**Background**

We make specialist robots and sell them through dealers, who demonstrate, repair and support them. Our customers want a personal robot for the home that also copes with the path to the door and the garden. Wheeled robots stop at the first step, and walking robots are slow and short-lived on a charge. We want a transformable wheel-legged robot: it drives upright on two wheels indoors, and goes down onto four limbs for rough ground. We plan 2,000 a year.

**Goals**

- Upright, no taller than 1.15 m. On four limbs it stands within 800 x 450 x 500 mm (length, width, height), to fit a car boot.
- 16 kg with its battery, so that one adult can lift it.
- Carry 3 kg on its back when on four limbs, or 1.5 kg at the end of each arm when upright.
- Drive at 2.5 m/s or more.
- Run for 2.4 hours at an average of 90 W.
- Walk with its load over gravel, lawn and thresholds for five minutes at a time.
- See the ground ahead in both postures.

**Constraints**

- Nominal supply 43.2 V, to suit our dealers' charger with its 5.5 x 2.1 mm plug. No circuit may exceed 60 V.
- It carries our domed lidar, 60 mm across and 56 mm high, with a free view upward and all round on four limbs.
- A stop button on the robot cuts the power to all limbs and wheels.
- People will push and turn the limbs by hand, with the power on or off. That must not damage anything.
- Rooms and dry paths, 5 to 35 °C, with dust and the odd splash.
- A dealer must be able to change any limb motor without soldering on the robot.
- Dealers will ask about 15,000 euros, so parts and assembly may cost 6,000 euros.

The designer's answer:

**What two postures ask of the joints**

The links add up to an estimated 18.1 kg, so I size for 21.1 kg with the load, or 207 N. On four limbs each carries about 52 N. In a trot two limbs share the weight, at 103 N each.

The roller at the arm's end then stands 144 mm from the elbow, which needs 7.4 N m standing and 14.9 in a trot. It stands 130 mm outside the shoulder's roll axis: 6.7 and 13.5 N m. The wheel is 156 mm from the knee: 8.1 and 16.1 N m.

The worst knee case is a deep crouch on two wheels with the 240 mm shank level. Less the shank's own weight, that is (103 - 13) x 0.24 = 22 N m. To lift the torso from level with the arms hanging, the hips need at most 13.1 kg x 9.81 x 0.336 m / 2 = 22 N m each, even if all that mass sat at the shoulders.

**Two drives for fourteen axes**

Each limb has roll, pitch and a hinge, and each leg has a wheel. A special drive for each axis would save some mass. The cost aim decides for two sizes, 68 and 78 mm across: 20,000 small and 8,000 large ones a year.

Each is a frameless motor on a bought two-stage planetary set. The ratio is (1 + 42/12)² = 20.25:1, low enough to be turned by hand. With 90 % efficiency the small drive gives 9.1 N m rated and 25.5 peak, the large one 13.7 and 38.3. After their chains, elbow and knee have 8.2/23.0 and 12.3/34.4. A small drive at the knee would peak at 23 N m against the 22 needed, with nothing left to rise with, so knee and hip pitch get the large one.

The wheel uses the small motor at 9:1. At 450 rpm the 135 mm tyre runs at 3.2 m/s; through 20.25:1 it would reach 1.4. Its rated 4.05 N m pulls 60 N, near the grip of a tyre that carries 103 N.

The hip's peak torque tilts the output bearing of the roll drive behind it, and would lift the inner ring with 4 x 38.3 / 0.0415 = 3.7 kN. A threaded nut clamps that ring with 5 kN. Tightening by torque can scatter by 30 %, so the clamp force is to be measured.

**Slim elbows and knees**

A motor in the elbow would put about 0.6 kg at 195 mm, 1.1 N m more for a shoulder that already holds 6.0 N m of payload and about 1.5 of arm. So the elbow's drive sits on the shoulder's axis, and the knee's 90 mm down the thigh.

A push rod could work the hinge, but over 150 degrees its lever falls to sin 15° = 0.26 of the crank at both ends. A 1:1 roller chain pulls alike at every bend: 25.5 N m / 18.3 mm = 1.4 kN at the elbow and 38.3 / 19.9 = 1.9 kN at the knee. The chains break at 5.9 and 11 kN; their wear and fatigue in a trot are to be worked out.

A 6.35 mm spar, two spacers and a 4.76 mm cheek hold the sprockets from both sides. Alloy steel pins, 12 mm thick, run there in flanged bushes. Sprockets are 7075 with hard anodised teeth.

**Keeping the shoulders within 450 mm**

Pitch and elbow drives lie in line, each 60 mm long, and the robot comes out 401 mm wide. Drives 13 mm longer would use up the 24 mm left on each side. The pitch drive slides into an extruded sleeve, whose foot is screwed to the roll drive, so roll and pitch axes cross.

**A torso round the battery**

The four roll drives are screwed to two bulkheads. Between their rear ends are 111 mm, and the 92 mm battery lies there. Two trays and two side plates close the frame to a box.

The hip's 38.3 N m bends the rear bulkhead, which has 26.5 mm of plate beside each bore: 6 x 38,300 / (26.5 x 6.35²) = 215 MPa if all of it went one way. It splits above and below, and 6061-T6 yields at about 240.

The lidar stands on the deck. Upright, it looks to the rear, so two cameras in a lifting head look ahead. Drawn in, their lenses lie behind the face; 48 mm of lift puts them 23 mm past it. A depth camera in the belly watches the floor.

**Skins that pay at 2,000 a year**

Printed or cast covers need no steel tools, but every set would need finishing by hand. At this volume I mould them in their final colour: PC-ABS, 1.6 to 1.8 mm thick in the large shells, polycarbonate panes, and glass-filled nylon for the forearms, which carry load. Limb covers part along their widest line, with 1.5 degrees of draft on most skins. Left and right tools are mirrored. The dish over each shoulder is a piece of its own, since the back's core could not leave from behind it.

Spars and bulkheads are cut by laser, then bored and tapped. Drive housings are turned from tube, and the hip's nose is milled to leave its lug. Tyres and roller treads are pressed in natural rubber.

**Leads through turning joints**

Limb leads run through the hollow drives in a tube with a 6.5 mm bore, and are 4.5 mm thick. Most are free to twist. The arm's lead is gripped at the shoulder, and a coil of three turns takes the 160 degrees of pitch each way. A lug and a dog stop the arm 3 degrees beyond that, so a hand cannot wind the lead up.

The knee winds up 20.5 mm x 2.62 rad = 54 mm of the wheel's lead. A loop in the thigh pays that out.

**Building it and opening it again**

Frame, roll drives and battery come first, then shoulder sleeves, torso shells, hips, legs, arms and deck. Legs and arms are built on the bench. The battery is plugged in from below, just before the belly goes on.

Leads end in crimp contacts that click out of their plugs, so a drive is changed without soldering. The hip's sleeve screws lie under bonded shrouds, and the shoulder liners are bonded to the belly. These must be prised off to reach the drives behind them.

**Check against the brief**

- Height upright: met. 67.5 + 470 + 322 + 157.5 = 1,017 of 1,150 mm.
- On four limbs: met, 689 x 401 x 450 of 800 x 450 x 500 mm.
- 16 kg: missed. The estimate is 18.1 kg, and drives and chains are the place to save. That is 150 g off each of fourteen drives, half the 298 g of a small one's motor and gears, while the elbows have no torque to spare. The model doesn't have such drives, and I doubt that they can be had; would 18.1 kg do instead?
- Payload: an arm holds it level at rated torque (7.5 of 9.1 N m). On four limbs the elbow needs 7.4 of 8.2 N m if all share alike; the real shares are to be worked out. The deck lid under 30 N is to be tested.
- Speed: 3.2 m/s by calculation; to be tested on a low battery.
- Run time: just missed. 43.2 V x 5 Ah / 90 W = 2.4 h, with a new pack and no reserve. It must crouch before the pack is empty, so it needs more than 5 Ah; how much more is to be tested.
- Five minutes' walking: to be tested. Trotting steadily in the standing pose, the elbow would have a root mean square of 14.9 / √2 = 10.5 N m against 8.2 rated, and shoulder roll 9.5 against 9.1. Rated torque x √2 / 103 N allows the roller 112 mm from the elbow and 124 mm from the roll axis. So the controller must lift the torso 80 mm to walk, which straightens the elbows, and roll the arms in by 3 degrees; the model still walks in the standing pose. The roller then stands 106 and 117 mm away: 103 x 0.106 / √2 = 7.7 N m and 103 x 0.117 / √2 = 8.5 N m. It walks 530 mm high, and sinks back to 450 for the car boot.
- View ahead: head and belly cameras upright, lidar and head camera on four limbs; coverage to be tested.
- Lidar's free view: met without a load; its dome begins 22 mm above the lid's highest point. A taller load hides the view to the rear: may it, or shall the lidar stand higher?
- Supply: 43.2 V, met, with a socket for the 5.5 x 2.1 mm plug. Braking energy is burnt off above 52.5 V; that this keeps every circuit under 60 V is to be tested.
- Stop button: met, it cuts all limb and wheel drives. There are no brakes, so a robot stopped upright sinks or falls. So that it falls on nobody, the button first makes the computer let the robot down gently, and a timer on the power board, outside the computer, cuts the power 3 s after the press. The shoulders have 0.6 m to come down, which takes 2 s at 0.3 m/s. If computer or pack fails, the driver boards' transistors, held on by a stored charge, short the limb motors to slow its sinking, but not the wheels', which would pitch it over at speed; it can still topple. That stays open: it needs a second supply and controller to let it down, which aren't in the model yet. Both ways down are to be tested, and with the test of the hip's stop they hold up its release.
- Turning by hand: the pitch of shoulder and hip has hard stops. The other joints have no stops of their own; what halts them, and whether it bears a push, is to be worked out and tested. The thigh would meet the pelvis cover at about 96 degrees of hip pitch, and standing up needs 75. So the controller turns the hip 85 degrees each way, and a lug and a dog stop it 3 degrees beyond that, with the power on or off. They are sturdier than the shoulder's, since a longer limb and the falling torso press on them. The lug is an arc of the drive's housing, and the dog a 10 mm high block of 7075 on the thigh's spar, held by two screws and a dowel. They meet on 20 mm² where the shoulder's have 4, and the drive's peak presses them with 38.3 / 0.0367 = 1.0 kN, or about 50 MPa; whether they hold in a fall is to be tested. The shoulder's take 25.5 / 0.0264 = 0.97 kN, or about 240 MPa; a hard push on the arm is to be tested too.
- Temperature, dust and splashes: to be tested. The shoulder openings are not sealed, and still need a seal.
- Motor change without soldering: met; drives come out whole, and their leads unplug.
- Cost: not costed; quotes must be set against the 6,000 euros before release. Two drive sizes, bought gear sets, laser-cut plates and mirrored tools serve it.

design.py (build123d, millimetres) builds the pieces and their assembly, and ends with product, the parts list, where each made piece names the folder of its shop programs. Its other words: bodies: what moves as one, the first standing still; joins: how the copies of a body hold; joints: a tree, each at 0 in the pose drawn; couples: gears, screws, belts and cables; rolls: how it runs on the floor; cables: drawn only; order: each copy with the way it comes from, and how far; show: about six seconds of the product at work; along: threaded on before the wire is fixed; carries: the load of its use; yearly: how many are made in a year; spec: the ratings, loads, sizes and flows of such a product; drives: what moves each axis; tools: tool points with their payload; balances: it walks, flies, swims or balances. Part 1 of 5:

FILE: design.py
"""Wheel-legged personal robot, standing on its four limbs. The face looks toward -y; +x is its left side."""
import functools
import math
from bisect import bisect
from collections import defaultdict, namedtuple
from itertools import accumulate

from build123d import *


# ---- Axes and links. In a limb's frame X runs along the link, Y toward its back, and Z is the distance from the robot's middle.
ROLL_X = 50  # all four roll axes run fore and aft, this far from the middle
SHOULDER_Y, SHOULDER_Z = -14, 274
HIP_Y, HIP_Z = 322, 300
UPPER_ARM, FOREARM, THIGH, SHANK = 195, 215, 230, 240
KNEE_DRIVE_AT = 90  # along the thigh
FULL_BEND = 150  # elbows and knees, from straight
ARM_ROLL, ARM_PITCH = 3, -30.5
LEG_ROLL, LEG_PITCH = {"left": 0, "right": 5}, {"left": -12.5, "right": -12}
SHOULDER_ROLL_RANGE, SHOULDER_PITCH_RANGE = (-15, 40), (-160, 160)
HIP_ROLL_RANGE, HIP_PITCH_RANGE = (-15, 40), (-85, 85)  # standing up needs 75 degrees of pitch; at 96 the thigh would meet the pelvis cover

# ---- Common sizes
PLATE, CHEEK, SHEET = 6.35, 4.76, 2.28
WALL, TORSO_WALL, SEAM, FILM = 1.6, 1.8, 0.3, 0.05  # of the moulded covers; the gap between two of them; the adhesive under a pane
DRAFT, RIB_DRAFT, SHUT_OFF = 1.5, 0.6, 4  # degrees: on skins, on ribs and posts, and where steel shuts on steel
PLASTIC_PRESS = 0.1  # grip of a press fit in a moulding
GATE_GAP = 0.5  # beside a gated edge, for what is left of the gate
LEAD = 0.4  # lead-in chamfers
SLIP, PRESS, SHRINK, BOND = 0.04, 0.03, 0.05, 0.06  # on diameters: play of a pilot, grip of a press fit and of one that carries torque, room for adhesive
CLEAR = {2.5: 2.9, 3: 3.4, 4: 4.5}
PITCH = {2.5: 0.45, 3: 0.5, 4: 0.7}
SUNK_HEAD = {3: 6.72, 4: 8.96}
CABLE, CORE, GUIDE_BORE = 4.5, 1.3, 5.2  # a limb's lead, the loose cores that end at a board's plug, and the grommets in which the lead is free to turn

# ---- Joint drives
Drive = namedtuple("Drive", "od stator gap bore rim coils rated peak sun speed")  # N m at the motor; degrees a second at the output
SMALL = Drive(od=68, stator=60, gap=43, bore=33, rim=1.8, coils=19, rated=0.5, peak=1.4, sun=12, speed=860)
LARGE = Drive(od=78, stator=70, gap=51, bore=40, rim=2, coils=20, rated=0.75, peak=2.1, sun=12, speed=860)
SLEEVE_PLAY = 0.14  # the pressed end shield and the anodising take 0.06 of it
SHOULDER_DRIVE, HIP_DRIVE = (size._replace(od=size.od - SLEEVE_PLAY) for size in (SMALL, LARGE))
WHEEL_DRIVE = SMALL._replace(sun=21, speed=2700)  # 3.2 m/s, and at rated torque as much pull as the tyre grips
EFFICIENCY, CHAIN_EFFICIENCY = 0.9, 0.9
COVER_FLOOR, COVER_H, COVER_RING = 3.2, 11, 5
RADIAL_Z, RADIAL_ANGLES = 5.5, (60, 180, 300)
LOCK_Z, LOCK_ANGLES, KEY, KEY_ANGLE, KEY_PROUD = 37, (60, 120, 240, 300), (6, 8), 180, 3.2  # four M4 screws and a dowel hold a pitch drive in its sleeve
INLET_D, INLET_Z, INLET_ANGLE, GROMMET_L = 6, 6.5, 240, 8  # the wheel's cable comes in from the side, away from the phase leads; only the wheel's housing is drilled for it
BOARD_D, BOARD_T, BOARD_BORE, BOARD_PCD, BUS_PLUG = 50, 1.6, 7.5, 42, (-3.6, -16.3)
ENCODER_D, ENCODER_BORE, TARGET_Z, TARGET_SPLIT = 28, 8.5, 13.1, 17.5  # the output's track lies inside the split, the rotor's outside
SHIELD_Z, SHIELD_BOSS, SHIELD_HUB, SHIELD_POCKET, PHASE_HOLE, PAD_T = 14.5, 26, (34, 17.3), (29.5, 15.6), 6, 0.5
LARGE_PHASE_PCD, LARGE_PHASE_HOLE, PHASE_LEAD = 57, 4, 1.2  # in the large drive the phase leads run straight back from the winding, 3 mm outside the rotor
PHASE_PADS = {"U": (0.8, 1.3), "V": (-1.4, 0), "W": (0.8, -1.3)}  # on the driver board, from its screw circle
ROTOR_BEARING, ROTOR_BEARING_Z, SHIELD_LIP = (12, 21, 5), 18, 1
SNAP_RING, SNAP_RING_GROOVE = (18.1, 21.6, 1), 1.1  # behind the rotor's bearings
STACK_Z, STACK, AIR_GAP, SLOTS, POLES = 20, 10, 0.6, 18, 20
ROTOR_Z, ROTOR_H, WEB_Z, WEB_TOP = 18, 14, 29.5, 33.5
SUN_D, SUN_BORE, SUN_Z = 14, 8.6, (14.4, 41.5)
GEAR_D, GEAR_BORE, GEAR_Z, GEAR_SEAT, COLLAR_Z = 48, 42, 36, 41, 47
LUG_D, LUG_PCD, LUG_DEPTH = 3.175, 47.7, 4  # four lugs on the ring gear take its torque
PIN_PCD, PIN_D = 27, 4  # the reducer's pins drive the output hub
OUTPUT_BEARING, OUTPUT_BEARING_Z = (40, 51, 5), 49
SHIM_T, SHIM_NIP = 0.2, 0.03  # each drive gets the shim with which its cap clamps the bearing's outer ring by this much
NOSE_D, NOSE_Z = SMALL.od, 48  # the large housing steps down to the small one's size, so both take one cap
HOUSING_L, MOUNT_Z, OUTPUT_Z = 55, 57, 60
MOUNT_PCD, MOUNT_PILOT, MOUNT_TAP, MOUNT_DRILL = 61, 50, 7, 9.5
OUTPUT_PCD, OUTPUT_PILOT, PILOT_H = 30, 16, 2
SEAL, SEAL_GRIP = (40, 47, 4), 0.25
HUB_THREAD, HUB_PITCH, HUB_RELIEF, NUT_GAP = 38, 0.75, (36.9, 1.3), 0.3  # the bearing's seat and the nut each end short by the gap
NUT_FLANGE, NUT_NOTCH, NUT_NOTCH_PCD = (43, 1.5), 3.175, 44
TUBE_D, TUBE_SEAT, TUBE_WALL, TUBE_END = 7.938, 8, 0.7, 56  # 5/16 inch tube
TEE, TEE_Y, TEE_PORT_Z = (26, 14, 12), 23, -9  # the tee on a drive's rear cover, with both leads plugged in
COIL_R, COIL_PITCH, COIL_TURNS = 24, 5, 3  # the arm's lead winds and unwinds here as the shoulder pitches
STOP_NECK, STOP_TIP, STOP_ROOT, STOP_WIDTH = 49, 55.2, 1, 14  # the shoulder's fixed stop lug: from and to these diameters, its root fillet, and degrees wide
DOG, DOG_H, OVERRUN = (STOP_NECK + 2 * STOP_ROOT, 54.7), 2.7, 3  # the dog that meets it, so many degrees past each end of the pitch range; it runs inside the screws' heads
DOG_WIDTH = 2 * (180 - SHOULDER_PITCH_RANGE[1] - OVERRUN) - STOP_WIDTH
HIP_DOG, HIP_DOG_SCREWS = (69.2, 99.6, 26, 10, 5), [(44.5, -5), (44.5, 5)]  # on the thigh's spar: from and to these diameters, degrees wide, height, and the height of its screws' seats
HIP_LUG = (77.4, 2 * (180 - HIP_PITCH_RANGE[1] - OVERRUN) - HIP_DOG[2])  # the arc on the hip housing's nose that meets it: diameter, and degrees wide


def circle_of(diameter, angles, x=0):
    return [(x + diameter / 2 * math.cos(math.radians(a)), diameter / 2 * math.sin(math.radians(a))) for a in angles]


MOUNT_HOLES = circle_of(MOUNT_PCD, range(30, 360, 60))
SHOULDER_CAP_HOLES = circle_of(MOUNT_PCD, (25, 90, 150, 210, 270, 335))  # uneven, so that the cap with the stop fits one way only
OUTPUT_HOLES = circle_of(OUTPUT_PCD, range(45, 360, 90))
DRIVE_PINS = circle_of(PIN_PCD, range(0, 360, 90))
DOWEL = DRIVE_PINS[2]
BONDED_PINS, PIN_PLAY = [pin for pin in DRIVE_PINS if pin != DOWEL], 0.2  # retaining compound sets the other three in their holes
LUGS = circle_of(LUG_PCD, range(0, 360, 90))
NUT_NOTCHES = circle_of(NUT_NOTCH_PCD, range(0, 360, 90))
BOARD_HOLES = circle_of(BOARD_PCD, RADIAL_ANGLES)

# ---- Sleeves that hold the pitch drives: z along the drive, the foot toward +X
Sleeve = namedtuple("Sleeve", "bore od z0 z1 seat foot rear")
SHOULDER_SLEEVE = Sleeve(bore=SMALL.od, od=75, z0=30, z1=79, seat=39.5, foot=50, rear=36)
HIP_SLEEVE = Sleeve(bore=LARGE.od, od=85, z0=30, z1=87, seat=44.5, foot=55, rear=44)
FOOT_W, FOOT_BASE, CHANNEL_W, ACCESS_D = 40, 3, 32, 8
PEG_D, PEG_Z, PEG_ANGLES = 5, (39, 78), (90, 270)  # each half of the hip's shroud is bonded into two holes
SHROUD_T, SHROUD_WRAP, SHROUD_WAIST = 1.3, 138, 9  # it reaches so many degrees round from the neck

# ---- Hinges and chains. z = 0 is the upper spar's outer face
# Elbow and knee are driven 1:1 by a roller chain, so the load is the same at every bend: at peak torque 1.4 kN (elbow) and 1.9 kN (knee).
# Spar, spacers and cheek make a ladder frame, which holds both sprockets from both sides and is stiff sideways.
Chain = namedtuple("Chain", "pitch roller inside height wide teeth tooth")
ELBOW_CHAIN = Chain(pitch=6.35, roller=3.3, inside=3.18, height=5.9, wide=8.8, teeth=18, tooth=2.8)  # ANSI 25H
KNEE_CHAIN = Chain(pitch=9.525, roller=5.08, inside=4.78, height=9, wide=11.7, teeth=13, tooth=4.3)  # ANSI 35
CHAIN_PLAY, TURNBUCKLE = 0.5, 50
HINGE_PIN, PIN_BORE, HINGE_BUSH, END_PLAY = 12, 7, (14, 6, 20), 0.1  # the bush: outside, length and flange
HINGE_CAP, HINGE_TAP, HINGE_DRILL = (19, 4.5), 9, 12
BUSH_WALL = (HINGE_BUSH[0] - HINGE_PIN) / 2
SPAR_GAP = BUSH_WALL + END_PLAY
SPROCKET_Z, SPROCKET_HUB, SPROCKET_BOSS, SPROCKET_PCD = SPAR_GAP + PLATE, 29.5, 15, 22
SPROCKET_SCREWS, SPROCKET_DOWELS = circle_of(SPROCKET_PCD, (20, 160, 200, 340)), circle_of(SPROCKET_PCD, (90, 270))
FLANGE_D, FLANGE_T, FLANGE_COUNTERBORE = 42, SPROCKET_Z + PLATE - (OUTPUT_Z - MOUNT_Z), (8, 4.3)
SPACER, SPACER_SCREWS = (40, 9.525), [(-15, 0), (15, 0)]
SHORT_DOWEL, LONG_DOWEL, STOP_DOWEL = 10, 28, 35
POST_D, POST_BORE, POST_FLOOR = 8.2, 5.2, 2.5
TIE_D, TIE_BORE, TIE_FLOOR, TAPPING_BOSS, TAPPING_PILOT = 9, 6, 1.65, 5.6, 2.4

# ---- Arm. Rows: X, Y from and to, Z from and to, fullness, widest line
ARM_SPAR_Z = SHOULDER_SLEEVE.rear + OUTPUT_Z + MOUNT_Z
ARM_MIDDLE, ARM_SEAM, ARM_END = 166.5, 163, (30, "z")
ARM_ROWS = [(*row, ARM_SEAM) for row in [(0, -37, 37, 148, 187, (6, 5)), (30, -34, 35, 148.5, 187, (6, 5)), (70, -28, 31, 149, 184.5, (6.5, 5)), (130, -25, 30, 149, 184, (7, 5)), (178, -24.5, 32, 149, 184, (7, 5)), (UPPER_ARM + 30, -24.5, 32, 149, 184, (7, 5))]]
ARM_CAP = [(0, 143), (75.4, 143), (77.4, 144), (78.2, ARM_SEAM), (77.4, 181), (75, 186), (68, 189), (58, 190), (44, 190), (42, 189.2), (0, 189.2)]
ARM_CAP_ROOM = [(0, 144.6), (74.2, 144.6), (75, ARM_SEAM), (74.2, 180.8), (72, 185), (67, 187.5), (0, 187.5)]
Posts = namedtuple("Posts", "outer ties")  # M2.5 screws through the outer cover into the spar; tapping screws through inner cover and spar into the outer cover
ARM_POSTS = Posts(circle_of(62, (115, 240, 345)), [(85, 0), (141, 0)])
ARM_SPAR = [(0, 0, 35.5), (62, -48, -35), (UPPER_ARM, 0, 13), (62, 48, -35)]
ARM_CHEEK, ARM_SPACERS = [(0, 0, 12), (30, 0, 17), (60, -41, -30), (141, 0, 13), (UPPER_ARM, 0, 11)], (57, 113)  # half its outline; the middles of the spacers
FOREARM_ROWS = [(*row, ARM_MIDDLE) for row in [(-20, -19.5, 19.5, 144, 189, 8), (40, -19.5, 19.5, 144, 189, 8), (115, -24, 20.5, 144, 189, 6), (160, -21, 20, 145.5, 187.5, 7), (FOREARM + 19, -18, 18, 146.5, 186.5, 7)]]
FOREARM_ENDS, FOREARM_WALL = {"start": (20, "z"), "end": (19, "z")}, 2
FORK_W, FORK_FLOOR, FORK_R = 37, [(72, 0), (138, -24)], 4  # the floor of the fork sweeps up to the front face
FOREARM_POCKET, POCKET_WALL = (164, 189, 24, -3), 1.4  # X from and to, width and floor
TAIL_END, TAIL_Y, TAIL_SCREWS, FOREARM_TIES = 140, (2, 16), [(105, 9), (130, 9)], [(151, 6), (181, 8)]
ELBOW_GUARD, ZEROING_HOLE = (24, 63, -14.5, 14.5, 1.2), (-11, 2)
ROLLER_D, ROLLER_W, ROLLER_EDGE, ROLLER_CORE, ROLLER_TREAD = 42, 26, 3, 28, (12, 1.2, 0.8)
ROLLER_BEARING, ROLLER_SHOULDER, ROLLER_GAP, AXLE_SCREW_Z = ROTOR_BEARING, 14, 0.8, 19.8  # two sealed ball bearings on an axle that is screwed in from both sides
ARM_GUARD, ARM_GUARD_T, FOREARM_PANEL = (112, 176, -19.5, 169), 1.1, (92, 25, 188.5)  # X from and to, upper edge and inner edge; length, width and floor

# ---- Leg
THIGH_SPAR_Z = HIP_SLEEVE.rear + OUTPUT_Z
THIGH_SEAM, THIGH_ENDS = THIGH_SPAR_Z + PLATE + SEAM / 2, {"start": (43, "z"), "end": (31, "z")}
THIGH_ROWS = [(*row, THIGH_SEAM) for row in [(-43, -43.5, 43.5, 92, 143, (4.4, 8)), (25, -44, 45, 91, 142, (4.4, 6)), (88, -44, 50, 89, 140, (4, 4)), (152, -29, 52, 87, 139, (6, 4)), (205, -28, 47, 87, 138, (6, 4)), (THIGH + 31, -28, 38, 87, 138, (6, 4))]]
HIP_BOSS = [(0, 132), (72, 132), (62, 141), (56, 143.5), (50, 144), (46, 144), (44, 143.2), (0, 143.2)]
HOOD_Z, HOOD_FACE, HOOD_R = 29.8, 46.5, 41.3  # the block that covers the knee drive; with the thigh's cap it makes a fork round the hip
HOOD_BLEND = [(HOOD_Z, 0, 2), (58, 1.5, 2), (72, 6, 1.95), (81, 14, 1.8), (86, 24, 1.65), (92, 34, 1.5), (109, 38, 1.5)]  # Z, how much further it reaches toward the knee, and its fullness there
THIGH_CAP, CAP_HOOKS, HOOD_WINDOW = (19, 45, 7), (56, 72, 36.5), 54  # its inner face, radius round the hip and edge; X from and to and Y of its two hooks
KNEE_POST = (THIGH + 13, 27.5)  # the wheel's lead passes between it and the straightened shank
THIGH_POSTS = Posts([(18, 33), (-34, -2), KNEE_POST], [(142, 36), (THIGH - 28, 33), (182, 0)])
THIGH_SPAR = [(-33, -2, 6), (0, 0, 24), (KNEE_DRIVE_AT, 0, 36), (189, -70, -58), (THIGH, 0, 19.5), (*KNEE_POST, 4.5), (THIGH - 28, 33, 6), (142, 35, 7), (18, 33, 6)]
THIGH_WINDOWS, THIGH_HOLES = [((140, 19), (208, 18), 20)], (17, [(42, -17), (42, 17)])  # the cable passes through the first hole, and through the window
LOOP_AT, LOOP_R, BIGHT_R, WRAP_R = (181, 7), 25.5, 16.5, 20.5  # the wheel's lead: its loop on the spar's inner face, the bight that rolls in it, and its way round the knee
CLIP, CLIP_ANGLE = (8, 1.2, 8), -30  # a P-clip's width, thickness, and reach from screw to lead; where the thigh's holds the loop
THIGH_CLIP = [(x, y + LOOP_AT[1]) for x, y in circle_of(2 * (LOOP_R - CLIP[2]), [CLIP_ANGLE], LOOP_AT[0])]
LIMB_PLUG = (21, 14, 6)  # plug and socket of the wheel's lead, mated; they sit where the loop begins
WHEEL_PLUG = (LOOP_AT[0] - LIMB_PLUG[0] / 2, LOOP_AT[1] + LOOP_R, THIGH_SPAR_Z - LIMB_PLUG[2] / 2)
THIGH_CHEEK, THIGH_SPACERS = [(23, 0, 7), (KNEE_DRIVE_AT, 0, 12), (177, 0, 14), (THIGH, 0, 11)], (38, 150)
KNEE_SLOT, KNEE_PAD, KNEE_PAD_T = (76, 25, 118.1), (216, 247, 96, 124), 1.4  # only the shank's spar and the wheel's lead pass the slot: how far it runs toward the hip and the back, and its outer edge
SHANK_SPAR_Z = THIGH_SPAR_Z + PLATE + SPAR_GAP
SHANK_SEAM = SHANK_SPAR_Z + PLATE - SEAM / 2
SHANK_ROWS = [(*row, (5, 5.5), SHANK_SEAM) for row in [(8, -10, 35, 89, 129), (34, -10, 36, 88, 129), (70, -11, 33.5, 85, 129.5), (120, -15, 28, 80, 131), (140, -20, 26, 79, 133), (156, -24, 25, 78.5, 138), (172, -27, 25.5, 78, 146), (205, -33, 31.5, 77, 147), (SHANK - 4, -35, 35, 76, 147)]]  # it swells to a lip over the tyre
KNEE_CLEAR, SHANK_CUT = (-4, 8, 37), [(24, 22), (122, -12)]  # the covers hug this circle round the thigh's end, and are sloped off for the folded thigh
KNEE_GUARD, GUARD_Z = [(43, 24, 3.5), (41, 12.5, 3.5), (76, -6, 3.5), (103.5, -7, 3.5), (107.5, 2, 3.5)], 92
DRUM_R, DRUM_EDGE, WHEEL_ARCH, FENDER_FLARE = 36.1, 2.5, 71, (131, 12)  # the lip's face leans back from this Z, by this much in 20
DRUM_BLEND = [(55, 33, 7), (61, 45, 8), (72, 50, 10), (80, 55, 12), (85, 63, 14), (89, 72, 15), (97, 78, 16)]  # Z, and how far the drum's fairing reaches from the axle and to each side; the cable runs in it
SHANK_POSTS = Posts([(124, 3)], [(107, 2.5), (156, 2)])
SHANK_SPAR = [(0, 0, 17), (120, -103, -100), (SHANK, 0, 34.5), (170, 81, -62), (105, 12, 7), (40, 2, 16)]
RIB_X, RIB_Y, RIB, RIB_COUNTERBORE = (52, 201), 12.5, (9.525, 12.7), (6, 3)  # it makes a T of the shank's spar
RIB_SCREWS, RIB_DOWELS, RIB_CLIP = [(x, 0) for x in range(66, 187, 40)], [(57, 0), (196, 0)], [(86, 0)]
TYRE_D, TYRE_Z, TYRE_EDGE, TREAD = 135, (122.5, 149), 5, (28, 2, 1.5)
RIM_D, RIM_FLANGE, RIM_Z, RIM_WEB, RIM_WALL = 112, 118, 121.2, 2.5, 2
SNAP_GROOVE = (109.8, 4)
WHEEL_CAP, SNAP_Z, BARB = (122, 90, 157), 139, 0.7

# ---- Torso. Rows: y, half width, z from and to, fullness, widest line
TORSO_SEAM, TORSO_DRAFT = 250, 1
TORSO_ROWS = [(*row, TORSO_SEAM) for row in [(-108, 67, 225, 279, (5, 4.5)), (-92, 74, 214, 304, (5.2, 4)), (-75, 80, 206, 324, (5, 3.6)), (-52, 86.5, 199, 342, (4.7, 3.2)), (0, 95.5, 191, 362, (4.2, 2.9)), (60, 99.5, 190, 371, (4.4, 2.8)),
                                             (130, 100.5, 196, 373, (4.7, 2.8)), (190, 99, 204, 372, (5, 2.8)), (240, 96, 215, 369, (5.4, 2.8)), (266, 93, 225, 367, (5.6, 2.8))]]
PELVIS_ROWS = [(227, 91, 216.5, 352.5, (5.5, 4.6), 290), (250, 90.6, 223, 352, (5.5, 4.2), 290), (263, 90.3, 233, 351.6, (5.5, 3.8), 290), (273, 90, 245, 351, (5.5, 3.6), 290)]
NECK_D, NECK_H = (68.5, 74), 1.3  # the collar round each hip's neck
BACK_END, BELLY_END = 245, 260  # the shells' rear edge sweeps forward at the seam, and back again round the belly's camera
PANEL_STEP, BROW, FLANK = 0.4, (124, 16, 36, 318), (56, 346, 66)  # both panels stand proud by the step. Brow: width, rear end, corner and lower edge; flank: front end, upper and inner edge
VISOR = [(48, 245, 12), (53, 275, 10), (41, 314, 23)]  # corner circles of its left half: x, z, radius
FACE_OPENING = [(41, 240, 5), (43, TORSO_SEAM, 5), (31, 316, 13)]  # in the shells, behind it
VISOR_T, VISOR_SPLIT, VISOR_BACK = 1.5, 278, -40
EYE_X, EYE_Z, EYE, CAMERA_Z, CAMERA_WINDOW = 29, 312, (9, 22), 255.5, (38, 12)
CHEST_VISOR, CHEST_OPENING = [(38, -89, 10), (32, -52, 24)], 9  # corner circles of its left half: x, y, radius; the belly is open behind it, but for this ledge
SOCKET, LINER_X = [(16, 248, 27), (1.5, 284, 40), (4, 307, 28.5)], 62  # corner circles of its rear half: y from the shoulder, z, radius
LINER_TONGUE = (26, 226, 233)  # the liner's floor runs on under the drum: its inner end, and its edges' height there and at the root
SCOOP_X, SCOOP_TILT, SCOOP_RISE, SCOOP_HORNS = 90, 20, 19, (302, 273)  # the dish behind and over each socket: its floor's place at the shoulder's height, and lean; where its horns end
SCOOP = [(43, 69), (45.5, 69.5), (56.5, 69.5), (66.5, 71), (58, 63), (46, 47.5), (43, 44), (39, 40), (32, 36), (30, 40), (33, 50), (41, 61)]  # its radius on the floor and at the rise, every 30 degrees from the rear over the top
GRIP_AT, GRIP_W, GRIP_R, GRIP_LEAN = (48, 211.5), 98, 18, 4.2  # the hollow in the belly: y and z of its deep end
BELLY_CAMERA, BELLY_WINDOW = (246, 225), (34, 12)  # y and z of the face of the camera that watches the floor ahead when the robot is upright
PORT_PANEL, PORT_X, PORT_T = (100, 196, 32), 97.3, 2.4  # in the left flank, above the seam: y from and to, height
PORTS = {"Charging socket": (-34, 17, 17), "Main switch": (0, 34, 18), "Service flap": (33, 16, 15)}  # on the panel: place, length and width
POWER_KEY, POWER_KEY_AT, POWER_KEY_LEAN = (52, 20), (97.6, 94, 233), 12
HEAD_W, HEAD_Z, HEAD_CORNERS, HEAD_EDGE, HEAD_LIFT = 84, (238, 274), (10, 16), 9, 48  # the camera head rises out of the face when the robot stands up
COLLAR_Y = -95  # the inner end of the collar round it
HEAD_Y, HEAD_FACE, LENS_D, LENS_X = (-109.5, -57.5), (64, 30, 13, 0.5), 15, 22  # its face: width, height, corner and how deep it is sunk
DECK_Y, DECK_W, DECK_R, DECK_Z, DECK_STEP, DECK_FLOOR = (66, 266), 132, 32, 393, 373, 355
DECK_EDGE, DECK_INSET, LID_T, PLATEAU, LID_RIB = 0.8, 4, 2, (92, 5), (52, 96, 236)
LID_HOOKS, LID_CATCH, HOOK = (112, 220), (358.5, 363), (12, 1.6)  # the lid clicks into four windows low in the deck's sides
STOP_AT, STOP_D, FAN_D = (0, 372), 16, 38  # the stop button sits in the deck's rear wall
HATCH = (44, 96, 128)  # the way for cables and air between torso and deck: width, y from and to
LIDAR_Y, LIDAR_D, LIDAR_BASE, LIDAR_H, LIDAR_PCD = 111, 60, 27, 56, 48

# ---- Frame and electrics
FRONT_MOUNT = SHOULDER_Y + SHOULDER_SLEEVE.foot + OUTPUT_Z - MOUNT_Z
REAR_MOUNT = HIP_Y - HIP_SLEEVE.foot - OUTPUT_Z + MOUNT_Z
FRONT_Y, REAR_Y = FRONT_MOUNT - PLATE / 2, REAR_MOUNT + PLATE / 2
FRAME_TOP, FRONT_BOTTOM, REAR_BOTTOM, FRAME_W, FRAME_SCREWS = 344, 218, 258, 100, (-38, 38)
SCOOP_SCREW_Z = 284
UPPER_TRAY_W, TRAY_END_W, TRAY_FLANGE, TRAY_RISE_Y, BEND_R = 109, 92, 14, 203, 2.5
DECK_SCREWS = [(x, y) for x in (-32, 32) for y in (82, 222)]
BELLY_SCREWS, BELLY_TAB = [(54, 258), (186, 276)], (12, 2.2, 6.5)  # y and z on the side plates; the belly's tabs: width, thickness, and edge round the screw
SIDE_X, SIDE_Y, SIDE_SCREWS = 84.5, (30, 271), [(249, 264), (280, 290, 310, 320)]  # the side plates; the heights of their screws in the front and rear bulkhead
CLINCH = (4.2, 0.9, 6.3, 1.5)  # self-clinching nut M3: shank and body
PELVIS_SCREWS = [(0, 272), (0, 328)]
BATTERY, BATTERY_Y, BATTERY_SCREWS = (136, 92, 48), 150, [(x, y) for x in (-42, 42) for y in (-36, 20)]
PACK_SOCKET, PACK_SOCKET_Z, PACK_PLUG = (20, 3, 12), 12, (16, 22, 8, 7)  # on the pack's front face; the XT60 plug with its cap: width, length that stands out, height, length that goes in
POWER_BOARD, POWER_Y, POWER_HOLES, STANDOFF = (140, 88), 150, [(x, y) for x in (-38, 38) for y in (-37, 37)], 25
BUS_VOLTS, POWER_PLUGS = 43.2, {"pack": (0, 32), "limb": (58, 12), "computer": (-16, -30), "stop": (3, -30), "charger": (16, -30), "power": (28, -30)}  # on the board, which hangs face down
FUSE_PEG, FUSE_PEG_D = (17.75, 28.6), 2.4
PACK_LEAD_HOLES, PACK_LEAD_HOLE = [(-3.6, 0), (3.6, 0)], 3.2  # the pack's lead is soldered into the board
COMPUTER, COMPUTER_Y, COMPUTER_SCREWS = (90, 63, 28), 186, [(x, y) for x in (-40, 40) for y in (-26, 26)]
CARRIER_Y, CARRIER_EAR, CHIN_SCREW, CHIN_X = (-55.5, -53.5), 12, (-59, 231), 76.5
SPEAKER, SPEAKER_AT = (28, 5), [(-17, 246), (17, 246)]
CAMERA, CAMERA_LENSES = (42, 15, 10), (-11, 0, 11)
LIFT, LIFT_Z, LIFT_BAR, LIFT_SCREWS = (14, 18, 82), 247, (8, 10), [(-11, 0), (11, 0)]
EYE_BOARD, EYE_BOARD_AT, EYE_HOLES = (76, 26), (-63, 309), [(-14, 0), (14, 0)]
HEAD_LEAD, EYE_LEAD = (0, 266), (0, 287)  # holes in the face carrier


# ======== Features that many pieces share; some work on the piece being built, the others return a shape, an outline or a plane
UP = (Align.CENTER, Align.CENTER, Align.MIN)
CUT = Mode.SUBTRACT


def pins(d, z0, z1, spots=((0, 0),), mode=Mode.ADD, on=Plane.XY):
    """Round pins, or with CUT holes, from z0 to z1."""
    with Locations(*[on * Pos(x, y, z0) for x, y in spots]):
        Cylinder(d / 2, z1 - z0, align=UP, mode=mode)


def countersinks(d, head, spots, on):
    """90 degree countersinks under the plane."""
    with Locations(*[on * Pos(x, y, (d - head) / 2) for x, y in spots]):
        Cone(d / 2, head / 2, (head - d) / 2, align=UP, mode=CUT)


def blind_taps(size, tapped, drilled, spots, on):
    pins(size, -tapped, 0, spots, CUT, on)
    pins(size - PITCH[size], -drilled, 0, spots, CUT, on)


def block(x0, x1, y0, y1, z0, z1, mode=Mode.ADD):
    with Locations((x0, y0, z0)):
        return Box(x1 - x0, y1 - y0, z1 - z0, align=Align.MIN, mode=mode)


def radial(angle, radius, z):
    """The plane that touches a drum there."""
    return Plane(Rot(0, 0, angle) * Pos(radius, 0, z) * Rot(0, 90, 0))


def radial_holes(d, od, z, angles):
    """Through the wall of a drum."""
    for angle in angles:
        pins(d, -6, 1, mode=CUT, on=radial(angle, od / 2, z))


def radial_countersinks(screw, od, z, angles):
    for angle in angles:
        countersinks(CLEAR[screw], SUNK_HEAD[screw] + 0.4, [(0, 0)], radial(angle, od / 2, z))


def broken(profile):
    """A turned profile of (diameter, z), with a chamfer at each corner that names one as its third size."""
    points = []
    for k, (d, z, *size) in enumerate(profile):
        for other in (profile[k - 1], profile[(k + 1) % len(profile)]) if size else ():
            run = math.hypot((other[0] - d) / 2, other[1] - z)
            points.append((d + (other[0] - d) * size[0] / run, z + (other[1] - z) * size[0] / run))
        points += [] if size else [(d, z)]
    return points


def turned(profile, mode=Mode.ADD):
    with BuildSketch(Plane.XZ) as half:
        Polygon(*[(d / 2, z) for d, z in broken(profile)], align=None)
    return revolve(half.sketch, Axis.Z, mode=mode)


def turned_piece(profile):
    with BuildPart() as piece:
        turned(profile)
    return piece.part


def ring(bore, outside, z0, z1, lead=0):
    return [(d, z, *[lead][:bool(lead)]) for d, z in ((bore, z0), (outside, z0), (outside, z1), (bore, z1))]


def belt(circles):
    """The outline that a belt takes round circles (x, y, r), anticlockwise; it runs round the other side of those with a negative radius."""
    runs = []
    for (x0, y0, r0), (x1, y1, r1) in zip(circles, [*circles[1:], circles[0]]):
        way = math.atan2(y1 - y0, x1 - x0) - math.asin((r1 - r0) / math.hypot(x1 - x0, y1 - y0))
        runs.append([Vector(x + r * math.sin(way), y - r * math.cos(way)) for x, y, r in ((x0, y0, r0), (x1, y1, r1))])
    edges = []
    for (a, b), (c, _) in zip(runs, [*runs[1:], runs[0]]):
        edges += [Edge.make_line(a, b)] + ([Edge.make_tangent_arc(b, b - a, c)] if (c - b).length > 1e-6 else [])
    return Face(Wire(edges))


def polygon(points):
    return Face(Wire.make_polygon(points))


def slot(a, b, width):
    return belt([(*a, width / 2), (*b, width / 2)])


def corners(x0, x1, y0, y1, r):
    return [(x0 + r, y0 + r, r), (x1 - r, y0 + r, r), (x1 - r, y1 - r, r), (x0 + r, y1 - r, r)]


def sector(radius, width, middle=0):
    """A wedge from the origin, width degrees wide; it reaches past the radius."""
    return polygon([(0, 0), *circle_of(2 * radius / math.cos(math.radians(width / 2)) + 2, (middle - width / 2, middle + width / 2))])


def arc_outline(inside, outside, width):
    """Part of a ring between two diameters, width degrees wide, about +X."""
    with BuildSketch() as outline:
        Circle(outside / 2)
        Circle(inside / 2, mode=CUT)
        add(sector(outside / 2, width), mode=Mode.INTERSECT)
    return outline.face()


def rounded_box(*sizes):
    return belt(corners(*sizes))


def grown(circles, by):
    return [(x, y, r + by) for x, y, r in circles]


def symmetric(circles):
    """From the circles of the half on +x."""
    return circles + [(-x, y, r) for x, y, r in circles[::-1]]


def lean(run, angle):
    return abs(run) * math.tan(math.radians(angle))


def lofted(levels, on=Plane.XY):
    """Through belts round circles, each level (z, circles)."""
    return Solid.make_loft([on.offset(z) * belt(circles).outer_wire() for z, circles in levels], ruled=len(levels) == 2)


def tapered(circles, z0, z1, angle=DRAFT, on=Plane.XY):
    """The belt round the circles at z0, with draft toward z1; it widens if the angle is negative."""
    return lofted([(z0, circles), (z1, grown(circles, -lean(z1 - z0, angle)))], on)


def post(d, z0, z1, x=0, y=0, on=Plane.XY, angle=RIB_DRAFT):
    """d across at z0, and thicker toward z1."""
    return Solid.make_cone(d / 2, d / 2 + lean(z1 - z0, angle), abs(z1 - z0), Plane(on * Pos(x, y, z0) * Rot(180 * (z1 < z0), 0, 0)))


def layer(z0, z1, on=Plane.XY):
    return prism(polygon([(-FAR, -FAR), (FAR, -FAR), (FAR, FAR), (-FAR, FAR)]), *sorted((z0, z1)), on)


def prism(face, z0, z1, on=Plane.XY):
    return Solid.extrude(on.offset(z0) * face, on.z_dir * (z1 - z0))


def disc(d, z0, z1, x=0, y=0, on=Plane.XY):
    return Solid.make_cylinder(d / 2, z1 - z0, Plane(on * Pos(x, y, z0)))


def box(x0, x1, y0, y1, z0, z1):
    return Solid.make_box(x1 - x0, y1 - y0, z1 - z0, Plane((x0, y0, z0)))


def other_hand(left):
    with BuildPart() as right:
        add(left.mirror(Plane.XZ))
    return right.part


FRONT = Plane.XZ  # sketch x and z; its normal is -y
SIDE = Plane.YZ  # sketch y and z; its normal is +x
ALONG = Plane((0, 0, 0), x_dir=(0, 1, 0), z_dir=(0, 0, 1))
ACROSS = Plane((0, 0, 0), x_dir=(0, 0, 1), z_dir=(1, 0, 0))
FAR = 500


# ======== Flowing bodies
def section(x, y0, y1, z0, z1, n, mid, slope):
    """The outline across X at x: y0 to y1 wide at height mid, z0 to z1 high. n: 2 an ellipse, 3 full, 6 nearly square; (above, below). Both halves lean in from mid by slope, the draft."""
    y, half, edges = (y0 + y1) / 2, (y1 - y0) / 2, []
    for high, power in zip((z1 - mid, z0 - mid), n):
        drawn_in = min(slope * abs(high), 0.6 * half)
        turns = [k * math.pi / 400 for k in range(401)]
        rise = [abs(math.sin(t)) ** (2 / power) if 0 < k < 400 else 0 for k, t in enumerate(turns)]
        fine = [Vector(x, y + (half - drawn_in * r) * math.copysign(abs(math.cos(t)) ** (2 / power), math.cos(t)), mid + high * r) for t, r in zip(turns, rise)]
        run = [0, *accumulate((b - a).length for a, b in zip(fine, fine[1:]))]
        spots = [(bisect(run, s := run[-1] * k / 14) - 1, s) for k in range(1, 14)]
        points = [fine[0], *(fine[i] + (fine[i + 1] - fine[i]) * ((s - run[i]) / (run[i + 1] - run[i])) for i, s in spots), fine[-1]]
        ways = [Vector(0, -drawn_in, way * high).normalized() * (run[-1] / 14) for way in (1, -1)]
        edges.append(Edge.make_spline(points, ways, parameters=list(range(15)), scale=False))
    return Wire(edges)


def rounded(s, toward, depth, how):
    """Rows that close the end s over depth, on the way to the next row: a barrel about "z", or "flat" with an edge of that radius."""
    out = []
    for f in (0.12, 0.2, 0.3, 0.4, 0.5, 0.6, 0.7, 0.8, 0.87, 0.93, 0.97, 0.99, 1):
        run = depth * (1 - math.sqrt(1 - f * f))
        x, y0, y1, z0, z1 = (a + (b - a) * run / (toward[0] - s[0]) for a, b in zip(s[:5], toward))
        (n, mid), y = s[5:], (y0 + y1) / 2
        fy, fz, edge = (f, 1 - (1 - f) ** 4 * 1.1, 0) if how == "z" else (1, 1, abs(depth) * (1 - f))
        out.append((x, y + (y0 - y) * fy + edge, y + (y1 - y) * fy - edge, mid + (z0 - mid) * fz + edge, mid + (z1 - mid) * fz - edge, n, mid))
    return out


def even(rows):
    """Rows at even steps, on curves that pass through the given ones and never overshoot them."""
    flat = [(*r[:5], *(r[5] if isinstance(r[5], tuple) else (r[5], r[5])), r[6]) for r in rows]
    steps = [math.hypot(b[0] - a[0], max(abs(v - u) for u, v in zip(a[1:5], b[1:5]))) for a, b in zip(flat, flat[1:])]
    rates = [[(v - u) / h for u, v in zip(a, b)] for a, b, h in zip(flat, flat[1:], steps)]
    slopes = [rates[0], *([2 * p * q / (p + q) if p * q > 0 else 0 for p, q in zip(a, b)] for a, b in zip(rates, rates[1:])), rates[-1]]
    out, count = [], min(max(round(sum(steps) / 10), 20), 40)
    for i in range(count):
        s, k = i * sum(steps) / (count - 1), 0
        while k < len(steps) - 1 and s > steps[k]:
            s, k = s - steps[k], k + 1
        t, h = s / steps[k], steps[k]
        r = [(1 + 2 * t) * (1 - t) ** 2 * a + t * (1 - t) ** 2 * h * p + t * t * (3 - 2 * t) * b + t * t * (t - 1) * h * q for a, b, p, q in zip(flat[k], flat[k + 1], slopes[k], slopes[k + 1])]
        out.append((*r[:5], (r[5], r[6]), r[7]))
    return out


def flowing(rows, wall=0.0, start=None, end=None, at=Plane.XY, draft=DRAFT):
    """A smooth solid along X through rows (x, y0, y1, z0, z1, n, mid). start, end: (depth, "z" or "flat") closes that end. With wall: the room inside."""
    if wall:
        slope = lambda k, i: (rows[min(k + 1, len(rows) - 1)][i] - rows[max(k - 1, 0)][i]) / (rows[min(k + 1, len(rows) - 1)][0] - rows[max(k - 1, 0)][0])
        rows = [(r[0], *(r[i] + wall * math.hypot(1, slope(k, i)) * (1 if i % 2 else -1) for i in range(1, 5)), *r[5:]) for k, r in enumerate(rows)]
    for way, how in ((1, start), (-1, end)):
        first, rest = (rows[0], rows[1:]) if way > 0 else (rows[-1], rows[-2::-1])
        run = way * (wall if how else -bool(wall)) / (rest[0][0] - first[0])
        first = (*(a + (b - a) * run for a, b in zip(first[:5], rest[0])), *first[5:])
        rows = ((rounded(first, rest[0], way * max(how[0] - wall, 1), how[1]) if how else [first]) + list(rest))[::way]
    rows = even(rows)
    near = [(rows[max(k - 1, 0)], rows[min(k + 1, len(rows) - 1)]) for k in range(len(rows))]
    steep = [min(math.hypot(1, max(abs(b[1] - a[1]), abs(b[2] - a[2])) / (b[0] - a[0])), 4) for a, b in near]
    body = Solid.make_loft([at * section(*r, lean(s, draft)) for r, s in zip(rows, steep)])
    for way, how, (x, *_, mid) in ((1, start, rows[0]), (-1, end, rows[-1])):
        if how and draft:  # the flat that closes an end leans too
            x, lip = x + way * FILM, way * lean(150, RIB_DRAFT)
            body -= at * prism(polygon([(x, mid), (x + lip, mid + 150), (x - way * 9, mid + 150), (x - way * 9, mid - 150), (x + lip, mid - 150)]), -FAR, FAR, FRONT)
    return body


# A moulded shell. The cavity forms its skin and the sinks in it; the core forms the rooms, the notches in its rim, all that lies beyond the parting, and the posts that stand in them. slides: (pull, what that side core forms)
Shell = namedtuple("Shell", "skin rooms beyond posts sinks slides notches", defaults=((), (), (), ()))


def moulded(shell):
    with BuildPart() as piece:
        add(shell.skin)
        add(shell.beyond + [*shell.rooms, *shell.notches] - shell.posts, mode=CUT)
        for hole in (*shell.sinks, *[steel for _, steel in shell.slides]):
            add(hole, mode=CUT)
    return piece.part


def pane(outer, inner, outline, beyond, holes=()):
    """A shell that lies on another, between two of its skins and inside an outline."""
    return Shell(outer, [inner, layer(-FAR, FAR) - outline, *holes], beyond)


# ======== Joint drives
def housing_profile(size):
    seat, room = size.stator + 1, size.stator - 1.6
    outside = [(size.od, 0, LEAD), (size.od, HOUSING_L, LEAD)]
    if size.od > NOSE_D:
        outside = [(size.od, 0, LEAD), (size.od, NOSE_Z, 1), (NOSE_D, NOSE_Z), (NOSE_D, HOUSING_L, LEAD)]
    return [(seat, 0, LEAD), *outside, (OUTPUT_BEARING[1], HOUSING_L, LEAD), (OUTPUT_BEARING[1], COLLAR_Z), (GEAR_D - SHRINK, COLLAR_Z, LEAD), (GEAR_D - SHRINK, GEAR_SEAT), (room, GEAR_SEAT),
            (room, STACK_Z + STACK), (size.stator + BOND, STACK_Z + STACK), (size.stator + BOND, SHIELD_Z), (seat, SHIELD_Z)]


def cap_holes(size):
    return SHOULDER_CAP_HOLES if size is SHOULDER_DRIVE else MOUNT_HOLES


def housing(size, sunk=RADIAL_ANGLES):
    """sunk: those of the rear cover's screws whose heads lie in the housing."""
    with BuildPart() as piece:
        turned(housing_profile(size))
        blind_taps(3, MOUNT_TAP, MOUNT_DRILL, cap_holes(size), Plane.XY.offset(HOUSING_L))
        pins(LUG_D, COLLAR_Z - LUG_DEPTH, COLLAR_Z, LUGS, CUT)
        radial_holes(CLEAR[3], size.od, RADIAL_Z, RADIAL_ANGLES)
        radial_countersinks(3, size.od, RADIAL_Z, sunk)
    return piece.part


def make_small_housing():
    return housing(SMALL)


def make_wheel_housing():
    with BuildPart() as piece:
        add(housing(SMALL))
        radial_holes(INLET_D, SMALL.od, INLET_Z, [INLET_ANGLE])
    return piece.part


def make_large_housing():
    return housing(LARGE)


def sleeved_housing(size):
    """It is tapped for the sleeve's screws, and carries the key."""
    with BuildPart() as piece:
        add(housing(size, RADIAL_ANGLES[1:2]))
        radial_holes(4, size.od, LOCK_Z, LOCK_ANGLES)
        radial_holes(KEY[0] - SLIP / 2, size.od, LOCK_Z, [KEY_ANGLE])
    return piece.part


def make_shoulder_housing():
    return sleeved_housing(SHOULDER_DRIVE)


def make_hip_housing():
    """Its nose is left wide over an arc. There the dog on the thigh's spar stops, before the thigh meets the pelvis cover."""
    with BuildPart() as piece:
        add(sleeved_housing(HIP_DRIVE))
        add(prism(arc_outline(NOSE_D - 2, *HIP_LUG), NOSE_Z - 2, HOUSING_L))
    return piece.part


def rear_cover_profile(size):
    outside = size.stator + 1 - SLIP
    inside = size.stator + 1 - 2 * COVER_RING
    return [(OUTPUT_PILOT, 0, LEAD), (outside, 0, LEAD), (outside, COVER_H, LEAD), (inside, COVER_H, LEAD), (inside, COVER_FLOOR), (OUTPUT_PILOT, COVER_FLOOR)]


def rear_cover(size):
    with BuildPart() as piece:
        turned(rear_cover_profile(size))
        radial_holes(3, size.stator + 1, RADIAL_Z, RADIAL_ANGLES)
    return piece.part


def make_small_rear_cover():
    with BuildPart() as piece:
        add(rear_cover(SMALL))
        radial_holes(INLET_D, SMALL.stator + 1, INLET_Z, [INLET_ANGLE])
    return piece.part


def make_elbow_rear_cover():
    """It is screwed to the shoulder's output. Its dog meets the lug on the shoulder's cap, so that an arm that is turned by hand cannot wind up its lead."""
    with BuildPart() as piece:
        add(rear_cover(SMALL))
        pins(CLEAR[4], 0, COVER_FLOOR, OUTPUT_HOLES, CUT)
        countersinks(CLEAR[4], SUNK_HEAD[4], OUTPUT_HOLES, Plane.XY.offset(COVER_FLOOR))
        pins(PIN_D + SLIP / 2, 0, COVER_FLOOR, [DOWEL], CUT)
        with BuildSketch() as dog:
            Circle(DOG[1] / 2)
            Circle(DOG[0] / 2, mode=CUT)
            add(sector(DOG[1] / 2, DOG_WIDTH, 180), mode=Mode.INTERSECT)
        extrude(dog.sketch, -DOG_H)
    return piece.part


def make_large_rear_cover():
    return rear_cover(LARGE)


def shield_profile(size):
    outside, seat, lip = size.stator + 1 + SHRINK, ROTOR_BEARING[1] - PRESS / 2, ROTOR_BEARING_Z + 2 * ROTOR_BEARING[2]
    return [(SHIELD_POCKET[0], COVER_H + PAD_T, LEAD), (BOARD_D + 1, COVER_H + PAD_T), (BOARD_D + 1, COVER_H), (outside, COVER_H), (outside, SHIELD_Z, LEAD), (SHIELD_HUB[0], SHIELD_Z), SHIELD_HUB, (SHIELD_BOSS, SHIELD_HUB[1]),
            (SHIELD_BOSS, lip + SHIELD_LIP, LEAD), (seat - 2, lip + SHIELD_LIP), (seat - 2, lip), (seat, lip), (seat, SHIELD_POCKET[1], LEAD), SHIELD_POCKET]


def phase_hole(size):
    """Diameter and place of the hole for the three phase leads."""
    return (PHASE_HOLE, [(BOARD_PCD / 2, 0)]) if size.stator == SMALL.stator else (LARGE_PHASE_HOLE, [(LARGE_PHASE_PCD / 2, 0)])


def shield(size):
    d, spots = phase_hole(size)
    with BuildPart() as piece:
        turned(shield_profile(size))
        turned(ring(*SNAP_RING[:2], ROTOR_BEARING_Z - SNAP_RING_GROOVE, ROTOR_BEARING_Z), CUT)
        pins(2.5, COVER_H, SHIELD_Z, BOARD_HOLES, CUT)
        pins(d, COVER_H, SHIELD_Z, spots, CUT)
    return piece.part


def make_small_end_shield():
    return shield(SMALL)


def make_large_end_shield():
    return shield(LARGE)


PAD_BORE = SHIELD_POCKET[0] + 1


def pad_outline():
    """Open at the rim, where the phase leads pass."""
    with BuildSketch() as outline:
        Circle(BOARD_D / 2)
        add(slot((BOARD_PCD / 2, 0), (BOARD_D, 0), PHASE_HOLE), mode=CUT)
    return outline.face()


def make_thermal_pad():
    """It insulates the driver board from the end shield, and passes its heat on."""
    with BuildPart() as piece:
        add(prism(pad_outline(), 0, PAD_T))
        pins(PAD_BORE, 0, PAD_T, mode=CUT)
        pins(CLEAR[2.5], 0, PAD_T, BOARD_HOLES, CUT)
    return piece.part


def rotor_hub_profile(size):
    """Retaining compound bonds it to the sun shaft: 30 N m, against the motor's 2.1."""
    seat, top = size.bore - BOND, ROTOR_Z + ROTOR_H
    return [(size.bore - 4, ROTOR_Z), (seat, ROTOR_Z, LEAD), (seat, top), (size.bore + 3, top), (size.bore + 3, WEB_TOP, LEAD), (SUN_D + SLIP, WEB_TOP), (SUN_D + SLIP, WEB_Z, LEAD), (size.bore - 4, WEB_Z)]


def make_small_rotor_hub():
    return turned_piece(rotor_hub_profile(SMALL))


def make_large_rotor_hub():
    return turned_piece(rotor_hub_profile(LARGE))


HUB_Z, CAP_Z, CAP_TOP = OUTPUT_BEARING_Z - 1.5, OUTPUT_BEARING_Z + OUTPUT_BEARING[2], OUTPUT_Z - 0.5
SEAT_TOP, NUT_TOP = CAP_Z - NUT_GAP, OUTPUT_Z - NUT_GAP
OUTPUT_HUB = [(TUBE_SEAT, HUB_Z), (NUT_FLANGE[0], HUB_Z, LEAD), (NUT_FLANGE[0], OUTPUT_BEARING_Z), (OUTPUT_BEARING[0] + PRESS / 2, OUTPUT_BEARING_Z), (OUTPUT_BEARING[0] + PRESS / 2, SEAT_TOP, LEAD),
              (HUB_THREAD, SEAT_TOP), (HUB_THREAD, OUTPUT_Z, LEAD), (OUTPUT_PILOT - SLIP, OUTPUT_Z), (OUTPUT_PILOT - SLIP, OUTPUT_Z + PILOT_H, LEAD), (TUBE_SEAT, OUTPUT_Z + PILOT_H, LEAD)]


def make_output_hub():
    with BuildPart() as piece:
        turned(OUTPUT_HUB)
        turned(ring(HUB_RELIEF[0], NUT_FLANGE[0], SEAT_TOP, SEAT_TOP + HUB_RELIEF[1]), CUT)
        pins(4, HUB_Z, OUTPUT_Z, OUTPUT_HOLES, CUT)
        pins(PIN_D - SLIP / 2, HUB_Z, OUTPUT_Z, [DOWEL], CUT)  # it grips one of the reducer's pins, and the dowel
        pins(PIN_D + PIN_PLAY, HUB_Z, OUTPUT_Z, BONDED_PINS, CUT)
    return piece.part

def nut_profile(bore=HUB_THREAD):
    outside, tall = NUT_FLANGE
    return [(bore, CAP_Z), (outside, CAP_Z, LEAD / 2), (outside, CAP_Z + tall, LEAD / 2), (SEAL[0], CAP_Z + tall), (SEAL[0], NUT_TOP, LEAD), (bore, NUT_TOP)]


def make_clamp_nut():
    """With 30 N m and thread locker it clamps the output bearing's inner ring by 5 kN; the hip's peak of 38 N m would lift the ring at 3.7 kN. The lip seal runs on it."""
    with BuildPart() as piece:
        turned(nut_profile())
        pins(NUT_NOTCH, CAP_Z, NUT_TOP, NUT_NOTCHES, CUT)  # for a socket with four pins
    return piece.part


SPIGOT_Z, SHIM_D = CAP_Z + SHIM_T - SHIM_NIP, (SEAL[1], OUTPUT_BEARING[1] - 0.2)
CAP_FLANGE = [(SEAL[1], CAP_TOP, LEAD), (SEAL[1], SPIGOT_Z), (OUTPUT_BEARING[1] - SLIP, SPIGOT_Z, LEAD / 2), (OUTPUT_BEARING[1] - SLIP, HOUSING_L), (NOSE_D, HOUSING_L), (NOSE_D, MOUNT_Z, LEAD)]
FRONT_CAP = [*CAP_FLANGE, (MOUNT_PILOT - SLIP, MOUNT_Z), (MOUNT_PILOT - SLIP, CAP_TOP, LEAD)]
SHOULDER_CAP = [*CAP_FLANGE, (STOP_TIP, MOUNT_Z), (STOP_TIP, CAP_TOP)]


def make_front_cap():
    with BuildPart() as piece:
        turned(FRONT_CAP)
        pins(CLEAR[3], HOUSING_L, MOUNT_Z, MOUNT_HOLES, CUT)
    return piece.part


def stop_outline(root=STOP_ROOT):
    """The neck round the seal, and the flanks of the lug, which run on past its tip."""
    with BuildSketch() as outline:
        Circle(STOP_NECK / 2)
        add(sector(STOP_TIP / 2 + root, STOP_WIDTH))
        fillet(outline.vertices().sort_by_distance((0, 0, 0))[:2], root)
    return outline.face()


def make_shoulder_cap():
    """The front cap of the shoulder's pitch drive, with the stop lug in place of a pilot."""
    with BuildPart() as piece:
        turned(SHOULDER_CAP)
        with BuildSketch(Plane.XY.offset(MOUNT_Z)) as way:
            Circle(NOSE_D / 2)
            add(stop_outline(), mode=CUT)
        extrude(way.sketch, CAP_TOP - MOUNT_Z, mode=CUT)
        pins(CLEAR[3], HOUSING_L, MOUNT_Z, SHOULDER_CAP_HOLES, CUT)
    return piece.part


def make_bearing_shim():
    return turned_piece(ring(*SHIM_D, 0, SHIM_T))


def make_cable_tube():
    return turned_piece(ring(TUBE_D - 2 * TUBE_WALL, TUBE_D, TARGET_Z, TUBE_END))


def make_driver_board():
    with BuildPart() as piece:
        pins(BOARD_D, 0, BOARD_T)
        pins(BOARD_BORE, 0, BOARD_T, mode=CUT)
        pins(2.7, 0, BOARD_T, BOARD_HOLES, CUT)
    return piece.part


def stator(size):
    """Lamination stack and both end windings."""
    tall, outer, inner = (size.coils - STACK) / 2, size.stator - 2 * size.rim, size.gap + 2.6
    with BuildPart() as piece:
        turned(ring(inner, outer, STACK_Z - tall, STACK_Z + STACK + tall, 1.2))
        for z in (STACK_Z - tall, STACK_Z + STACK + tall):
            with Locations((0, 0, z)), PolarLocations((outer + inner) / 4, SLOTS):
                Box(outer - inner, 1, tall * 1.5, mode=CUT)  # between the coils
        turned(ring(size.gap, size.stator, STACK_Z, STACK_Z + STACK))
    return piece.part


def make_small_stator():
    return stator(SMALL)


def make_large_stator():
    return stator(LARGE)


def rotor(size):
    outer = size.gap - 2 * AIR_GAP
    with BuildPart() as piece:
        turned(ring(size.bore, outer, ROTOR_Z, ROTOR_Z + ROTOR_H))
        with Locations((0, 0, ROTOR_Z + ROTOR_H / 2)), PolarLocations(outer / 2, POLES):
            Box(4, 0.5, ROTOR_H, mode=CUT)  # between the magnets
    return piece.part


def make_small_rotor():
    return rotor(SMALL)


def make_large_rotor():
    return rotor(LARGE)


def ratio(size):
    return (1 + GEAR_BORE / size.sun) ** 2


def sun_shaft(size):
    step = ROTOR_BEARING_Z + 2 * ROTOR_BEARING[2]
    return turned_piece([(SUN_BORE, SUN_Z[0]), (ROTOR_BEARING[0], SUN_Z[0], LEAD), (ROTOR_BEARING[0], step), (SUN_D, step, LEAD), (SUN_D, WEB_TOP), (SUN_D + 2, WEB_TOP), (SUN_D + 2, GEAR_Z - 1),
                         (size.sun, GEAR_Z - 1), (size.sun, SUN_Z[1], LEAD), (SUN_BORE, SUN_Z[1])])


def make_sun_shaft():
    return sun_shaft(SMALL)


def make_wheel_sun_shaft():
    return sun_shaft(WHEEL_DRIVE)


def make_ring_gear():
    with BuildPart() as piece:
        turned([(GEAR_BORE, GEAR_Z), (GEAR_D, GEAR_Z, LEAD), (GEAR_D, COLLAR_Z), (OUTPUT_BEARING[1] - 0.1, COLLAR_Z), (OUTPUT_BEARING[1] - 0.1, OUTPUT_BEARING_Z), (46.5, OUTPUT_BEARING_Z), (46.5, COLLAR_Z), (GEAR_BORE, COLLAR_Z)])
        pins(LUG_D - SLIP, COLLAR_Z - LUG_DEPTH + 0.3, COLLAR_Z, LUGS)
    return piece.part


def planet_carrier(size):
    """Both stages' planets, the plate between them, and the pins that drive the output hub."""
    d, spots = (GEAR_BORE - size.sun) / 2 - 0.4, circle_of((GEAR_BORE + size.sun) / 2, range(0, 360, 90))
    with BuildPart() as piece:
        pins(d, GEAR_Z + 0.3, SUN_Z[1] - 0.5, spots)
        pins(d, SUN_Z[1] + 1.3, HUB_Z - 1, spots)
        pins(PIN_D, GEAR_Z + 0.3, HUB_Z, spots)
        for z in (SUN_Z[1] + 0.3, HUB_Z - 1):
            turned(ring(SUN_BORE, GEAR_BORE - 5, z, z + 1))
        pins(PIN_D, HUB_Z, HUB_Z + 6, DRIVE_PINS)
    return piece.part


def make_planet_carrier():
    return planet_carrier(SMALL)


def make_wheel_planet_carrier():
    return planet_carrier(WHEEL_DRIVE)


def make_output_outer_ring():
    return turned_piece(ring(sum(OUTPUT_BEARING[:2]) / 2 + 0.1, OUTPUT_BEARING[1], OUTPUT_BEARING_Z, CAP_Z, 0.15))


def make_output_inner_ring():
    return turned_piece(ring(OUTPUT_BEARING[0], sum(OUTPUT_BEARING[:2]) / 2 - 0.1, OUTPUT_BEARING_Z, CAP_Z, 0.15))


def make_lip_seal():
    top, low = CAP_TOP - LEAD, CAP_TOP - LEAD - SEAL[2]
    lip, outside = SEAL[0] - 2 * SEAL_GRIP, SEAL[1] + SEAL_GRIP
    return turned_piece([(outside - 2, low), (outside, low, 0.3), (outside, top), (SEAL[0] + 1.5, top), (lip, low + 1.8), (lip, low + 1.3), (SEAL[0] + 2, low + 1.3), (SEAL[0] + 3, top - 1), (outside - 2, top - 1)])


def make_snap_ring():
    """It holds the rotor's bearings against the end shield's lip."""
    with BuildPart() as piece:
        turned(ring(*SNAP_RING[:2], -SNAP_RING[2], 0))
        block(0, SNAP_RING[1], -2, 2, -SNAP_RING[2], 0, CUT)
    return piece.part


def make_grommet():
    return turned_piece(ring(CABLE, INLET_D + SEAL_GRIP, -GROMMET_L, 0))


def flanged_grommet(bore, hole, length, grip=SEAL_GRIP):
    """z = 0 is the mouth of the hole that it is pushed into."""
    return turned_piece([(bore, -1, LEAD), (hole + 2.5, -1), (hole + 2.5, 0), (hole + grip, 0), (hole + grip, length, LEAD), (bore, length, LEAD)])


def make_board_grommet():
    """It keeps the lead off the board's edge, and lets it turn."""
    return flanged_grommet(GUIDE_BORE, BOARD_BORE, 3)


def make_cover_grommet():
    return flanged_grommet(OUTPUT_PILOT - 2, OUTPUT_PILOT, COVER_FLOOR)


GRIP_L = OUTPUT_Z + PILOT_H - TUBE_END


def make_hub_grommet():
    return flanged_grommet(GUIDE_BORE, TUBE_SEAT, GRIP_L)


def make_cord_grip():
    """Its halves close on the arm's lead in the shoulder's output hub, so that the lead turns with the arm and no twist reaches the elbow's plug."""
    return flanged_grommet(CABLE, TUBE_SEAT, GRIP_L, 2 * PRESS)


def make_lead_sleeve():
    return turned_piece(ring(LARGE_PHASE_HOLE - 1.2, LARGE_PHASE_HOLE + SEAL_GRIP, COVER_H, SHIELD_Z))


def make_encoder_head():
    """Its two rings of coils each read their own copper target; neither the other target nor the motor's magnets disturb them."""
    return turned_piece(ring(ENCODER_BORE, ENCODER_D, COVER_H, COVER_H + BOARD_T))


def make_rotor_target():
    """Its hub holds the bearings' inner rings against the shaft's shoulder."""
    bore, top, floor, inside = ROTOR_BEARING[0] + BOND, ROTOR_BEARING_Z, SHIELD_POCKET[1] - 0.4, TARGET_SPLIT + 0.5
    return turned_piece([(inside, TARGET_Z), (ENCODER_D, TARGET_Z), (ENCODER_D, floor), (bore + 2.5, floor), (bore + 2.5, top), (bore, top), (bore, SUN_Z[0]), (inside, SUN_Z[0])])


def make_output_target():
    return turned_piece(ring(TUBE_SEAT, TARGET_SPLIT - 0.5, TARGET_Z, SUN_Z[0] - 0.3))
